**Background**

Nurseries and families want a picnic table that fits children of 4 to 10. Seats that stay out collect rain and leaves, and the grass under them is hard to mow. We want to offer a children's picnic table with fold-up seats. We are a garden-timber works: our special tooling stops at fences and drilling jigs, and we have no metal shop.

**Goals**

- Three children of up to 30 kg on each side, with at least 350 mm of bench each.
- Seats 290 to 370 mm above the ground, and the top no higher than 670 mm.
- Thigh room: at least 160 mm between seat level and anything but the legs under the outer 75 mm of the top.
- An adult raises a seat with one hand, using no more than 50 N at its edge. It stays up by itself until pulled down.
- With the seats up, a mower 600 mm wide can cut where they were.
- Each seat carries 900 N along its middle. The top carries 900 N anywhere, since adults will sit on it.
- No tipping with three children on one side and nobody opposite, even if they perch on the seat's edge.
- A push of 200 N on the end of the top must not rack the table.

**Constraints**

- 2,000 a year, at a works cost of no more than 75 euros each.
- In use it fits a paved square of 1,500 mm. Two adults carry it, so 40 kg at most.
- It ships flat for the buyer to assemble with ordinary hand tools. No piece may be longer than 1,400 mm.
- It stands on wet grass all year and should last five years.
- Edges along the length of every piece are rounded to at least 3 mm. No metal stands more than 6 mm proud.

## Design

**What three children do to a table**

Three children of 30 kg weigh about 900 N. On one side only, they do two things: they bend whatever holds the seat out from the table, and they try to tip it. A load at the very end of a seat puts more than itself on the nearer support. With supports 873 mm apart under a 1,200 mm seat, that is 900 × 1,036 / 873 = 1,070 N, and I size the seat supports for it. I rate the top and each seat's middle at 1,000 N, a tenth above the brief; the sums below use the brief's 900 N.

Three places of 350 mm need 1,050 mm of bench. I make the top and seats 1,200 long. The seats are 330 high and the top is 600.

**Pine, because of mass and price**

The table needs about 0.071 m³ of wood. Oak at 700 kg/m³ would weigh 50 kg, over the limit, and would cost more. Pine at about 500 kg/m³ gives 36 kg, and the steel brings the total to about 37 kg. The pine is planed. The legs and posts, which stand on wet grass, are to be pressure-treated for ground contact, which the model's plain pine doesn't call for yet, and the rest is bare so far.

**Two end frames that leave the middle open**

Each end has two sloping legs, a level bearer that sticks out on both sides, a post under each end of the bearer, and a batten under the top. The seats rest on the bearers' ends. A support in the middle of the seat would stiffen it but block the mower. Without one, 768 mm stays clear between the posts. One seat board with 900 N at the middle of its 873 mm span sees about 6 MPa, against about 24 MPa for structural pine, so it needs no help.

The legs' outer faces are 489 mm from the middle of the table, and the top ends 111 mm beyond them. The table weighs 363 N, so it takes 363 × 489 / 111 = 1,600 N at the end of the top. With the frames 50 mm further in it would tip at 363 × 439 / 161 = 990 N, short of my 1,000 N rating.

**How far out the feet can go**

The feet reach 468 mm from the centre, while the lowered seat's edge is at 655. Feet at 655 would stop all sideways tipping, but the leg would then cross the seat's pivot. Its outer edge would be 408 mm out at pivot height. Keeping the 48 mm from pivot to leg that the seat needs to turn would move the pivot to 474 and the seat's edge to 764. The table would be 1,528 mm wide, over the limit, and the seat would still overhang. The feet stand at 468, with legs 31 degrees from upright, which is too little for perching. With the other seat raised, the table's weight acts 41 mm toward the sitters, and a load on the seat's very edge would tip it at 363 × 427 / 187 = 830 N.

So a post stands on the ground at each end of the bearers, on their inboard side, out of the seat battens' way. Its outer edge is 607 mm from the centre, and the same load now has to reach 363 × 567 / 48 = 4,300 N.

**A seat that holds itself up**

Lift-off seats get lost. A folding stay or latch is more metal to buy and something to forget. Instead, each seat turns on two bolts, 365 mm from the centre, and passes its balance point. It swings 102 degrees until its outer board meets the ends of the top battens. Its centre of mass is then 76 mm inboard of the pivots, so its own weight keeps it there, except in strong wind.

A seat weighs about 61 N, centred 167 mm out from the pivot, and the hand is at 290 mm. Lifting takes 61 × 167 / 290 = 35 N.

Lowered, the boards lie directly on the bearers' top edges. The weight passes from wood to wood, and the pivot bolts mainly locate the seat. The inner board starts 52 mm from the pivot. Raised, it stands about 3 mm off the legs and 13 mm above the bearers.

The seat battens hang outboard of the bearers, in the plane of the legs, with 2 mm of side clearance. They straddle the bearers, so the seat cannot slide lengthwise.

**Sizing the bearer and its crossing**

The bearer is 35 x 86 mm. Over a hollow in the ground its post carries nothing. With 1,070 N at the seat's middle, 246 mm beyond the outer leg bolt, the moment is then 263 Nm. At the section weakened by that bolt's recess this gives about 7 MPa.

Two bolts set diagonally join each leg to the bearer, 70 mm apart and 32 mm, four diameters, from the edges. One bolt would let the joint turn and the frame rack sideways. If this joint alone resisted the turning, each bolt would see 1,070 × 279 / 70 = 4.3 kN, and with its share of the direct load up to about 4.8 kN. That is too much for an M8 bolt in pine: 4,800 / (8 × 22) = 27 MPa on the recessed bearer, which bears about 18 across the grain.

The posts take this load instead. At worst, with the load on the seat's very edge, a post's two bolts share 1,070 × 398 / 295 = 1.4 kN, or about 4 MPa.

Over a hollow the crossing works alone until the post lands. Three children spread along the seat then put about 2.0 kN on each bolt, or 11 MPa, but all 900 N at the seat's end would overload it. The leaflet says to fill any hollow under a post, but that isn't enough: each post needs a foot that adjusts to the ground, which isn't in the model yet. This joint must also be load-tested.

**Thigh room under the top**

The top battens need depth where the legs bolt on, but children's thighs go under their ends. At 86 mm deep throughout they would leave 142 mm above seat level. I cut the ends to 40 mm, which leaves 188.

The worst load is an adult on a corner of the top, which puts about 1,070 N on one batten. At the second screw hole, 77 mm in from the edge, that is about 12 MPa.

**Keeping it from swaying lengthwise**

Bolted legs alone would lean like a parallelogram. A 45-degree brace runs from each bearer to the top. A push of 200 N puts about 260 N into each brace. Both braces sit 29 mm off centre, so that each lands on one board and not on the gap.

**Few sections, one bolt, one screw**

The cost limit decides this. All eight boards share one section, 115 x 42 mm. The bearers and top battens share another, the seat battens and braces a third, and the legs and posts a fourth.

- **Boards** are sawn to length, then grooved underneath and pilot-drilled on the router. The groove, 16 x 12 mm, limits cupping, and its lips are rounded to 3 mm. Each board is fixed on its own, with gaps of 8 mm for swelling and drainage.
- **Legs** get two parallel mitres and three holes in a jig. One leg fits all four places.
- **Posts** are sawn square, then drilled and recessed on the router. One post fits all four places. Legs and posts are treated after drilling, so that the cut wood is protected too.
- **Bearers** are drilled and recessed in one router set-up. They carry brace pilots on both sides of the middle, so one bearer fits either end.
- **Top battens** have their ends and bolt holes routed and the ends' lower edges rounded to 5 mm, then their screw holes drilled in a jig.
- **Seat battens and braces** are sawn and drilled in jigs.

The bought parts are 24 cup-head bolts M8 x 70 with washers and nylon-insert lock nuts, and 40 screws 4.5 x 60. All are stainless, as the salts in treated wood attack thin zinc. The bolts' square necks bite into the outboard piece. Nuts and bolt tips lie in recesses on the inboard side, level with the wood or just below it. At the pivots the neck makes the bolt turn with the seat, and the lock nut holds its setting without being tight.

**Order of assembly**

1. Lay the top boards face down and screw on the two battens.
2. Bolt two legs and two posts to each bearer, then bolt each frame to its top batten.
3. Screw each brace to the top, then to the bearer. The pilots set the frames square.
4. Stand the table up.
5. Screw each seat together, set it astride the bearers and fit its pivot bolts. Run the lock nuts down only until the play is gone.

**Check against the brief**

The model below lacks the seats' dampers and catches, the posts' adjustable feet, deeper ends on the top battens, the wood's treatment and a finger's clearance between raised seat and legs, and must not be released without them.

- **Bench per child:** met, 400 mm.
- **Heights:** met, 330 and 600 mm.
- **Thigh room:** met, 188 mm under the battens' ends.
- **Raising a seat:** met in calm air, missed in strong wind. It takes 35 N, and the seat stays up by its own weight until the wind is strong: 61 × 76 / 154 = 30 N at its middle brings it down, about what 13 m/s puts on its 0.28 m². A catch that closes by itself must be worked out and tested.
- **Mower:** met, 768 mm clear. The bearers and posts themselves still stick out.
- **900 N on seat and top:** not shown yet. The timbers stay at about 12 MPa or less, but structural pine outdoors is designed to only 24 × 0.7 / 1.3 = 13 MPa, before any margin on the load. The top battens' ends must be deeper, for which the thigh room has 28 mm to spare. The bolted joints are to be tested. The posts keep 900 N at a seat's end from overloading the crossings, except over a hollow.
- **Tipping:** met on level ground, missed over a hollow. The seat's middle lies inside the posts, and the very edge takes about 4,300 N with the other seat raised. The end of the top takes 1,600 N. The worst place is a seat's outer corner, which tips the table over the line from a leg's foot to a post's at 363 × 628 / 183 = 1,250 N. Over a hollow the feet stand alone, and 830 N on the seat's very edge tips the table until the post lands, short of three children's 900 N. The posts' adjustable feet have to cure this.
- **200 N push:** met, with about 260 N in each brace, or 130 N on each of the two screws at either end.
- **Footprint:** met, 1,310 x 1,200 mm.
- **Mass:** about 37 kg as drawn. Whether the dampers, catches and adjustable feet stay within the spare 3 kg is to be worked out. Wet or dense pine can use that up by itself, so the wood's density must be specified and a table weighed.
- **Longest piece:** met, 1,215 mm. All pieces ship loose and flat, none over 42 mm thick.
- **Hand tools:** met, with a screwdriver, a 13 mm socket and a hammer to seat the bolts' necks.
- **Rounded edges:** met, at 3 mm on the lips of the boards' grooves and 4 or 5 mm elsewhere.
- **Metal standing proud:** met, 4.5 mm at the bolt heads.
- **Five years outdoors:** to be tested. Feet on wet grass are the weak spot, and bare pine would rot there first. Hence the treated legs and posts, and the stainless bolts, nuts and washers. The bare pine above holds water at its joints and isn't durable either, so its treatment must be settled too.
- **Cost:** not costed. Pine, shared sections, and one bolt and one screw size serve it. Stainless bolts and treated legs and posts add to it, and the dampers, catches and adjustable feet will too. The sum against 75 euros, at 2,000 a year, must be done before release.

One weakness lies outside the targets. A seat let go at its balance point falls unbraked with about 8 J, and the raised seat closes to 3 mm from the legs. The leaflet says that only adults move the seats. Each seat also needs a damper that brakes only its fall, still to be sized and priced, and when raised must clear the legs by more than a child's finger.

design.py (build123d, millimetres) builds the pieces and their assembly, and ends with product, the parts list, where each made piece names the folder of its shop programs. Its other words: bodies: what moves as one, the first standing still; joints: a tree, each at 0 in the pose drawn; holds_by: the pair that keeps a setting, or hand, or load; stops: copies that meet at the end of a range; order: each copy with the way it comes from, and how far; show: about six seconds of the product at work; carries: the load of its use; yearly: how many are made in a year; spec: the ratings, loads, sizes and flows of such a product.

FILE: design.py
from math import acos, atan2, cos, degrees, hypot, radians, sin, sqrt, tan

from build123d import *


WOOD = "pine"
RATED_LOAD = 1000  # newtons, on the top or along the centre line of one seat

# Boards: one section for top and seats, with a relief groove underneath
LENGTH, HEIGHT = 1200, 600
BOARD_W, BOARD_T, BOARD_R, BOARD_GAP = 115, 42, 4, 8
BOARD_PITCH = BOARD_W + BOARD_GAP
GROOVE_W, GROOVE_DEPTH, LIP_R = 16, 12, 3
TOP_Z = HEIGHT - BOARD_T
TOP_BOARD_X = [(i - 1.5) * BOARD_PITCH for i in range(4)]

# End frames: legs outboard, bearer and top batten inboard
FRAME_T, FRAME_R = 35, 5
FRAME_Y = 454  # the face where the legs meet the bearer
INBOARD_Y = FRAME_Y - FRAME_T / 2
LEG_W, LEG_SPLAY, FOOT_X = 110, 31, 468
SPLAY = radians(LEG_SPLAY)
LEG_L = TOP_Z / cos(SPLAY)
LEG_X = FOOT_X - LEG_W / 2 / cos(SPLAY) - TOP_Z / 2 * tan(SPLAY)
BEARER_L, BEARER_H, BEARER_TOP = 1215, 86, 288
BEARER_Z = BEARER_TOP - BEARER_H / 2
TOP_BATTEN_L, NOSE_H = 480, 40  # the batten's ends, or noses, carry the outer boards
TOP_BATTEN_H, NOSE_X, NOSE_R = BEARER_H, 155, 10  # behind the legs it deepens at 45 degrees to the bearer's section
TOP_BATTEN_Z = TOP_Z - TOP_BATTEN_H / 2
NOSE_Z, NOSE_DROP = TOP_BATTEN_H / 2 - NOSE_H, TOP_BATTEN_H - NOSE_H
CROSSING_BOLTS = [(224, 256), (290, 234)]  # x, z; 4 d from every edge
POST_L, POST_X = 280, (BEARER_L - LEG_W) / 2  # the leg's section upright, inboard of the bearer's end and 8 under the seat
POST_BOLTS = [(POST_X + x, 226) for x in (-20, 20)]  # their heads stay 4 under the lowered seat's battens
TOP_BOLT = (102, 504)  # in the middle of the leg, over 7 d from its end

# Seats: sizes along the seat are measured outward from the pivot
SEAT_BATTEN_L, SEAT_BATTEN_H, SEAT_BATTEN_TAIL = 292, 48, 26  # the tail passes the leg by 12
PIVOT_X, PIVOT_Z = 365, BEARER_TOP - SEAT_BATTEN_H / 2
SEAT_EDGE = 52  # raised, the inner board stays 13 off the bearers and 3 off the legs
SEAT_MID = SEAT_EDGE + BOARD_W + BOARD_GAP / 2
SIDE_GAP = 2  # between batten and bearer; the two pivot nuts keep the seat centred
SEAT_BATTEN_Y = FRAME_Y + SIDE_GAP + FRAME_T / 2

# Braces: the seat batten's section laid flat, at 45 degrees, beside the middle gap so that they land on a board
BRACE_W, BRACE_H, BRACE_X, BRACE_RISE = SEAT_BATTEN_H, FRAME_T, -29, 340
BRACE_L = BRACE_RISE * sqrt(2)

# Bolts: M8 cup-head to DIN 603, one length throughout; washer, nut and tip lie in a recess on the inboard face
BOLT_D, BOLT_HEAD_D, BOLT_HEAD_H = 8, 20, 4.5
BOLT_L, BOLT_THREAD_L = 70, 22
NECK_HOLE, BOLT_HOLE = 8.4, 9  # close in the piece that the square neck bites into, clear in the other
WASHER_D, WASHER_BORE, WASHER_T = 20, 8.4, 1.5
NUT_AF, NUT_HEX_H, NUT_H = 13, 6.8, 9.2
RECESS_D, FRAME_RECESS = 22, 13  # takes a 13 mm socket, depth
PIVOT_RECESS = FRAME_RECESS + SIDE_GAP

# Screws: countersunk, one length throughout, each sunk in a counterbore and square to its joint
SCREW_D, SCREW_HEAD_D, SCREW_HOLE = 4.5, 9, 5
COUNTERBORE_D, DRILL_ANGLE = 10, 118  # the head beds into the cone that the drill leaves
SCREW_L, SCREW_GRIP = 60, 30  # the grip runs from the top of the head to the joint
SCREW_SEAT = SCREW_GRIP - (SCREW_HEAD_D - SCREW_HOLE) / 2 + (COUNTERBORE_D - SCREW_HOLE) / 2 / tan(radians(DRILL_ANGLE / 2))
PILOT_D, PILOT_DEPTH = 3, SCREW_L - SCREW_GRIP
TOP_SCREWS = [-20, 20]  # from the middle of a board
SEAT_SCREWS = [28, 82]  # each way from the middle of the seat
BRACE_SCREW_AT, BRACE_SCREWS = 36, [-10, 10]  # from the tip along the mitre, and from the centre line

# The seat swings past upright until the rounded edge of its outer board meets the ends of the top battens
EDGE_OUT, EDGE_UP = SEAT_EDGE + BOARD_PITCH + BOARD_W - BOARD_R, SEAT_BATTEN_H / 2 + BOARD_T - BOARD_R
SWING = degrees(acos((TOP_BATTEN_L / 2 + BOARD_R - PIVOT_X) / hypot(EDGE_OUT, EDGE_UP)) - atan2(EDGE_UP, EDGE_OUT))

# Places of the right-hand leg, the right-hand seat and the two braces
SIDES, FLIP = (-1, 1), Rot(180, 0, 0)
LEG_PLANE = Plane((LEG_X, 0, TOP_Z / 2), x_dir=(-sin(SPLAY), 0, cos(SPLAY)), z_dir=(0, 1, 0))
SEAT_PLACE = Pos(PIVOT_X, 0, PIVOT_Z) * Rot(0, -SWING, 0)
BRACE_PLACES = [Plane((BRACE_X, s * (FRAME_Y - FRAME_T - BRACE_RISE / 2), TOP_Z - BRACE_RISE / 2),
                      x_dir=(0, -s, 1), z_dir=(0, -s, -1)).location for s in SIDES]

# Hole patterns, each in its own piece; a screw's place lies on its joint, with z toward the head
TOP_PILOTS = [(x, s * INBOARD_Y) for s in SIDES for x in TOP_SCREWS]
BRACE_PILOTS = [(BRACE_X + x - TOP_BOARD_X[1], s * (FRAME_Y - FRAME_T - BRACE_RISE + BRACE_SCREW_AT)) for s in SIDES for x in BRACE_SCREWS]
SEAT_PILOTS = [(x - BOARD_PITCH / 2, s * SEAT_BATTEN_Y) for s in SIDES for x in SEAT_SCREWS]
LEG_BOLTS = [tuple(LEG_PLANE.to_local_coords((x, 0, z)))[:2] for x, z in CROSSING_BOLTS + [TOP_BOLT]]
BEARER_BOLTS = [(s * x, z - BEARER_Z) for s in SIDES for x, z in CROSSING_BOLTS]
BEARER_PIVOTS = [(s * PIVOT_X, PIVOT_Z - BEARER_Z) for s in SIDES]
BEARER_POSTS = [(s * x, z - BEARER_Z) for s in SIDES for x, z in POST_BOLTS]
POST_HOLES = [(x - POST_X, z) for x, z in POST_BOLTS]
BEARER_PILOTS = [(s * BRACE_X + x, TOP_Z - BRACE_RISE + BRACE_SCREW_AT - BEARER_Z) for s in SIDES for x in BRACE_SCREWS]
TOP_BATTEN_BOLTS = [(s * TOP_BOLT[0], TOP_BOLT[1] - TOP_BATTEN_Z) for s in SIDES]
TOP_BATTEN_HOLES = [Pos(board + x, 0, TOP_BATTEN_H / 2) * FLIP for board in TOP_BOARD_X for x in TOP_SCREWS]
SEAT_BATTEN_HOLES = [Pos(SEAT_MID + s * x, 0, SEAT_BATTEN_H / 2) * FLIP for s in SIDES for x in SEAT_SCREWS]
BRACE_MITRES = [Plane((s * BRACE_L / 2, 0, 0), x_dir=(-s, 0, -1), z_dir=(-s, 0, 1)) for s in SIDES]
BRACE_HOLES = [mitre.location * Pos(BRACE_SCREW_AT, y) for mitre in BRACE_MITRES for y in BRACE_SCREWS]
INBOARD_FACE = Plane.XZ.offset(FRAME_T / 2)  # of a bearer, a post or a top batten


def screw_holes(places):
    with Locations(*places), Locations((0, 0, SCREW_SEAT)):
        CounterSinkHole(SCREW_HOLE / 2, COUNTERBORE_D / 2, counter_sink_angle=DRILL_ANGLE)


def recessed_holes(points, recess):
    with Locations(INBOARD_FACE), Locations(*points):
        CounterBoreHole(BOLT_HOLE / 2, RECESS_D / 2, recess)


def board(pilots):
    """Lies along y with its grooved underside on z = 0."""
    with BuildPart() as part:
        with BuildSketch(Plane.XZ) as profile:
            RectangleRounded(BOARD_W, BOARD_T, BOARD_R, align=(Align.CENTER, Align.MIN))
            SlotOverall(2 * GROOVE_DEPTH, GROOVE_W, rotation=90, mode=Mode.SUBTRACT)
            fillet(profile.vertices().sort_by_distance((0, 0, 0))[:2], LIP_R)
        extrude(amount=LENGTH / 2, both=True)
        with Locations(*[Pos(x, y) * FLIP for x, y in pilots]):
            Hole(PILOT_D / 2, PILOT_DEPTH)
    return part.part


def make_top_board():
    return board(TOP_PILOTS)


def make_braced_top_board():
    """The top board that the braces land on; its pilots and the bearers' set the frames square."""
    return board(TOP_PILOTS + BRACE_PILOTS)


def make_seat_board():
    return board(SEAT_PILOTS)


def make_leg():
    """Lies along x, foot toward -x; the two end cuts are parallel."""
    with BuildPart() as leg:
        with BuildSketch(Plane.YZ):
            RectangleRounded(LEG_W, FRAME_T, FRAME_R)
        extrude(amount=LEG_L / 2 + LEG_W, both=True)
        for s in SIDES:
            split(bisect_by=Plane((s * LEG_L / 2, 0, 0), z_dir=(-s * cos(SPLAY), -s * sin(SPLAY), 0)))
        with Locations(*LEG_BOLTS):
            Hole(NECK_HOLE / 2)
    return leg.part


def make_bearer():
    """It has the brace's pilots on both sides of its middle, so that it serves at either end."""
    with BuildPart() as bearer:
        with BuildSketch(Plane.YZ):
            RectangleRounded(FRAME_T, BEARER_H, FRAME_R)
        extrude(amount=BEARER_L / 2, both=True)
        recessed_holes(BEARER_BOLTS, FRAME_RECESS)
        recessed_holes(BEARER_PIVOTS, PIVOT_RECESS)
        with Locations(INBOARD_FACE), Locations(*BEARER_POSTS):
            Hole(NECK_HOLE / 2)
        with Locations(INBOARD_FACE), Locations(*BEARER_PILOTS):
            Hole(PILOT_D / 2, PILOT_DEPTH)
    return bearer.part


def make_post():
    """Stands on z = 0, with its nuts' recesses in the inboard face."""
    with BuildPart() as post:
        with BuildSketch():
            RectangleRounded(LEG_W, FRAME_T, FRAME_R)
        extrude(amount=POST_L)
        recessed_holes(POST_HOLES, FRAME_RECESS)
    return post.part


def make_top_batten():
    with BuildPart() as batten:
        with BuildSketch(Plane.YZ):
            Rectangle(FRAME_T, TOP_BATTEN_H)
        extrude(amount=TOP_BATTEN_L / 2, both=True)
        with BuildSketch(Plane.XZ) as notches:
            end, edge = TOP_BATTEN_L / 2, -TOP_BATTEN_H / 2
            Polygon((end, NOSE_Z), (NOSE_X, NOSE_Z), (NOSE_X - NOSE_DROP, edge), (end, edge), align=None)
            fillet(notches.vertices().sort_by_distance((NOSE_X, NOSE_Z, 0))[0], NOSE_R)
            mirror(about=Plane.YZ)
        extrude(amount=FRAME_T, both=True, mode=Mode.SUBTRACT)
        # Every edge along the length is rounded, also under the noses
        fillet(batten.edges().filter_by(Axis.Y, reverse=True).filter_by(Axis.Z, reverse=True), FRAME_R)
        recessed_holes(TOP_BATTEN_BOLTS, FRAME_RECESS)
        screw_holes(TOP_BATTEN_HOLES)
    return batten.part


def make_seat_batten():
    """Lies along x with its pivot at the origin."""
    with BuildPart() as batten:
        with BuildSketch(Plane.YZ.offset(-SEAT_BATTEN_TAIL)):
            RectangleRounded(FRAME_T, SEAT_BATTEN_H, FRAME_R)
        extrude(amount=SEAT_BATTEN_L)
        with Locations(Plane.XZ):
            Hole(NECK_HOLE / 2)
        screw_holes(SEAT_BATTEN_HOLES)
    return batten.part


def make_brace():
    """Lies along x with its long face on z = 0; the screws go square through the mitres."""
    with BuildPart() as brace:
        with BuildSketch(Plane.YZ):
            RectangleRounded(BRACE_W, BRACE_H, FRAME_R, align=(Align.CENTER, Align.MAX))
        extrude(amount=BRACE_L / 2, both=True)
        for mitre in BRACE_MITRES:
            split(bisect_by=mitre)
        screw_holes(BRACE_HOLES)
    return brace.part


def make_bolt():
    # The square neck, which bites into the wood under the head, is drawn round
    with BuildPart() as bolt:
        with BuildSketch(Plane.XZ):
            with BuildLine():
                Polyline((BOLT_HEAD_D / 2, 0), (BOLT_D / 2, 0), (BOLT_D / 2, -BOLT_L), (0, -BOLT_L), (0, BOLT_HEAD_H))
                TangentArc((0, BOLT_HEAD_H), (BOLT_HEAD_D / 2, 0), tangent=(1, 0))
            make_face()
        revolve(axis=Axis.Z)
    return bolt.part


def make_washer():
    with BuildPart() as washer:
        with BuildSketch():
            Circle(WASHER_D / 2)
            Circle(WASHER_BORE / 2, mode=Mode.SUBTRACT)
        extrude(amount=WASHER_T)
    return washer.part


def make_lock_nut():
    """A hexagon, and the collar that holds the nylon insert."""
    with BuildPart() as nut:
        with BuildSketch():
            RegularPolygon(NUT_AF / 2, 6, major_radius=False)
        extrude(amount=NUT_HEX_H)
        with BuildSketch():
            Circle(NUT_AF / 2 - 0.5)
        extrude(amount=NUT_H)
        Hole(BOLT_D / 2)
    return nut.part


def make_screw():
    with BuildPart() as screw:
        with BuildSketch(Plane.XZ):
            Polygon((0, 0), (0, -SCREW_L), (SCREW_D / 2, SCREW_D - SCREW_L), (SCREW_D / 2, (SCREW_D - SCREW_HEAD_D) / 2),
                    (SCREW_HEAD_D / 2, 0), align=None)
        revolve(axis=Axis.Z)
    return screw.part


def outward(points, y):
    """Places on bolt axes, near frame first, at y from the middle and facing outboard."""
    return [Pos(s * x, end * y, z) * Rot(-90 * end, 0, 0) for end in SIDES for s in SIDES for x, z in points]


def copies(piece, *numbers):
    return [f"{piece}-{n}" for n in numbers]


def run(piece, first, count):
    return copies(piece, *range(first, first + count))


if __name__ == "__main__":
    top_board, braced_top_board, seat_board = make_top_board(), make_braced_top_board(), make_seat_board()
    leg, bearer, top_batten, seat_batten, brace = make_leg(), make_bearer(), make_top_batten(), make_seat_batten(), make_brace()
    post = make_post()
    bolt, washer, lock_nut, screw = make_bolt(), make_washer(), make_lock_nut(), make_screw()
    turns, head = (Rot(0, 0, 180), Rot(0, 0, 0)), Pos(0, 0, SCREW_GRIP)
    seats = [turn * SEAT_PLACE for turn in turns]
    top_battens = [turn * Pos(0, INBOARD_Y, TOP_BATTEN_Z) for turn in turns]
    seat_battens = [seat * Pos(0, s * SEAT_BATTEN_Y) for seat in seats for s in SIDES]
    frame_holes, pivots = CROSSING_BOLTS + [TOP_BOLT], [(PIVOT_X, PIVOT_Z)]
    recesses = outward(frame_holes, FRAME_Y - FRAME_T + FRAME_RECESS) + outward(pivots, FRAME_Y - FRAME_T + PIVOT_RECESS)
    recesses += outward(POST_BOLTS, FRAME_Y - 2 * FRAME_T + FRAME_RECESS)
    assembly = Compound(children=[
        *[Pos(TOP_BOARD_X[i], 0, TOP_Z) * top_board for i in (0, 2, 3)],  # Top board
        Pos(TOP_BOARD_X[1], 0, TOP_Z) * braced_top_board,  # Braced top board-1
        *[place * top_batten for place in top_battens],  # Top batten
        *[Pos(0, s * (FRAME_Y + FRAME_T / 2)) * turn * LEG_PLANE.location * leg for s in SIDES for turn in turns],  # Leg
        *[turn * Pos(0, INBOARD_Y, BEARER_Z) * bearer for turn in turns],  # Bearer
        *[turn * Pos(s * POST_X, INBOARD_Y - FRAME_T, 0) * post for turn in turns for s in SIDES],  # Post
        *[place * brace for place in BRACE_PLACES],  # Brace
        *[seat * Pos(SEAT_MID, 0, SEAT_BATTEN_H / 2) * turn * Pos(BOARD_PITCH / 2, 0) * seat_board for seat in seats for turn in turns],  # Seat board
        *[place * seat_batten for place in seat_battens],  # Seat batten
        *[place * bolt for place in outward(frame_holes, FRAME_Y + FRAME_T)],  # Frame bolt
        *[place * bolt for place in outward(pivots, SEAT_BATTEN_Y + FRAME_T / 2)],  # Pivot bolt
        *[place * bolt for place in outward(POST_BOLTS, FRAME_Y)],  # Post bolt
        *[place * FLIP * washer for place in recesses],  # Washer
        *[place * FLIP * Pos(0, 0, WASHER_T) * lock_nut for place in recesses],  # Lock nut
        *[place * hole * head * screw for place in top_battens for hole in TOP_BATTEN_HOLES],  # Top screw
        *[place * hole * head * screw for place in seat_battens for hole in SEAT_BATTEN_HOLES],  # Seat screw
        *[place * hole * head * screw for place in BRACE_PLACES for hole in BRACE_HOLES],  # Brace screw
    ])


def put(names, way, travel):
    return {"put": names, "from": list(way), "travel": travel}


def bolt_up(numbers, end, bolt="Frame bolt", before=0):
    """Bolts go in from outboard, their washers and nuts from inboard; these are numbered on from the ones before."""
    nuts = [before + n for n in numbers]
    return [put(copies(bolt, *numbers), (0, end, 0), BOLT_L + 10),
            put(copies("Washer", *nuts), (0, -end, 0), 20), put(copies("Lock nut", *nuts), (0, -end, 0), 20)]


def frame_steps(i, end):
    """Two legs and two posts are bolted to a bearer, then the frame to its top batten."""
    steps = [{"put": [f"Bearer-{i + 1}"]}, put(run("Leg", 2 * i + 1, 2), (0, end, 0), 50), *bolt_up([6 * i + n for n in (1, 2, 4, 5)], end),
             put(run("Post", 2 * i + 1, 2), (0, -end, 0), 50), *bolt_up([4 * i + n for n in (1, 2, 3, 4)], end, "Post bolt", 16)]
    return [{"group": f"frame {i + 1}", "steps": steps}, put([f"@frame {i + 1}"], (0, end, 0), 300), *bolt_up([6 * i + 3, 6 * i + 6], end)]


def brace_steps(i, end):
    """The brace is screwed to the top first, then the frame is drawn up to its lower end."""
    return [put([f"Brace-{i + 1}"], (0, -end * sqrt(0.5), -sqrt(0.5)), 80),
            put(run("Brace screw", 4 * i + 3, 2), (0, 0, -1), SCREW_TRAVEL), put(run("Brace screw", 4 * i + 1, 2), (0, -end, 0), SCREW_TRAVEL)]


def seat_steps(i, side):
    """The seat is screwed together, set astride the bearers and bolted; the pivot nuts only take up the play."""
    under = (side * sin(radians(SWING)), 0, -cos(radians(SWING)))
    steps = [{"put": run("Seat board", 2 * i + 1, 2)}, put(run("Seat batten", 2 * i + 1, 2), under, 60),
             put(run("Seat screw", 8 * i + 1, 8), under, SCREW_TRAVEL)]
    order = [{"group": f"seat {i + 1}", "steps": steps}, put([f"@seat {i + 1}"], under, 400)]
    for n, end in zip((i + 1, i + 3), SIDES):
        order += [put([f"Pivot bolt-{n}"], (0, end, 0), BOLT_L + 10),
                  *[put(copies(name, 12 + n), (0, -end, 0), 20) for name in ("Washer", "Lock nut")]]
    return order


def seat_body(i):
    """The pivot bolts turn with the seat, as their square necks bite into its battens."""
    return (run("Seat board", 2 * i + 1, 2) + run("Seat batten", 2 * i + 1, 2) + run("Seat screw", 8 * i + 1, 8)
            + copies("Pivot bolt", i + 1, i + 3) + copies("Lock nut", i + 13, i + 15))


TOP = run("Top board", 1, 3) + ["Braced top board-1"]
SCREW_TRAVEL = TOP_BATTEN_H + SCREW_L
CUP_BOLT = {"bought": f"DIN 603 cup-head square-neck bolt M8x{BOLT_L}", "material": "stainless steel 304",
            "threads": [{"male": True, "d": BOLT_D, "pitch": 1.25, "from": [0, 0, BOLT_THREAD_L - BOLT_L], "to": [0, 0, -BOLT_L]}]}
WOOD_SCREW = {"bought": f"WOOD {SCREW_D}x{SCREW_L}", "material": "stainless steel 304"}

product = {
    "name": "Children's picnic table with fold-up seats",
    "yearly": 2000,
    "pieces": {
        **{name: {"folder": name.lower().replace(" ", "_"), "material": WOOD, "finish": "#deb06c pine"}
           for name in ("Top board", "Braced top board", "Seat board", "Leg", "Bearer", "Post", "Top batten", "Seat batten", "Brace")},
        "Frame bolt": CUP_BOLT,
        "Pivot bolt": CUP_BOLT,
        "Post bolt": CUP_BOLT,
        "Washer": {"bought": f"mudguard washer M8, {WASHER_BORE} x {WASHER_D} x {WASHER_T}", "material": "stainless steel 304"},
        "Lock nut": {"bought": "ISO7040 M8", "material": "stainless steel 304"},
        "Top screw": WOOD_SCREW,
        "Seat screw": WOOD_SCREW,
        "Brace screw": WOOD_SCREW,
    },
    "bodies": {"table": TOP, "left seat": seat_body(0), "right seat": seat_body(1)},
    # A seat is a flap that a hand raises and lowers. Its weight holds it on either stop, the upper one 26 degrees past centre
    "joints": [{"name": name, "type": "hinge", "on": "table", "moves": f"{name} seat", "at": [s * PIVOT_X, 0, PIVOT_Z],
                "axis": [0, s, 0], "range": [0, SWING], "holds_by": "hand"} for name, s in zip(("left", "right"), SIDES)],
    "stops": [
        {"joint": "left", "at": 0, "between": ["Seat board-2", "Top batten-1"]},
        {"joint": "left", "at": SWING, "between": ["Seat board-2", "Bearer-1"]},
        {"joint": "right", "at": 0, "between": ["Seat board-4", "Top batten-1"]},
        {"joint": "right", "at": SWING, "between": ["Seat board-4", "Bearer-1"]},
    ],
    # The top lies face down until the braces are in, and the table then stands up for its seats; listed upright
    "order": [
        {"put": TOP},
        put(run("Top batten", 1, 2), (0, 0, -1), 50),
        put(run("Top screw", 1, 16), (0, 0, -1), SCREW_TRAVEL),
        *[step for steps in (frame_steps, brace_steps, seat_steps) for i, s in enumerate(SIDES) for step in steps(i, s)],
    ],
    "show": [
        {"move": {"right": SWING}, "seconds": 1.8},
        {"move": {"left": SWING}, "seconds": 1.8},
        {"move": {"left": SWING, "right": SWING}, "seconds": 0.8},
        {"move": {"left": 0, "right": 0}, "seconds": 1.8},
    ],
    "carries": [{"on": on, "newtons": RATED_LOAD} for on in (TOP, run("Seat board", 1, 2), run("Seat board", 3, 2))],
    "spec": {"size": [BEARER_L, LENGTH, HEIGHT], "grams": 37000,
             "loads": [{"on": on, "newtons": RATED_LOAD, "way": [0, 0, -1], "at": at} for on, at in (
                 ("Bearer-1", [PIVOT_X + SEAT_MID, -INBOARD_Y, BEARER_TOP]),
                 ("Bearer-2", [PIVOT_X + SEAT_MID, INBOARD_Y, BEARER_TOP]),
                 ("Top board-3", [TOP_BOARD_X[3], -INBOARD_Y, HEIGHT]))]},
}
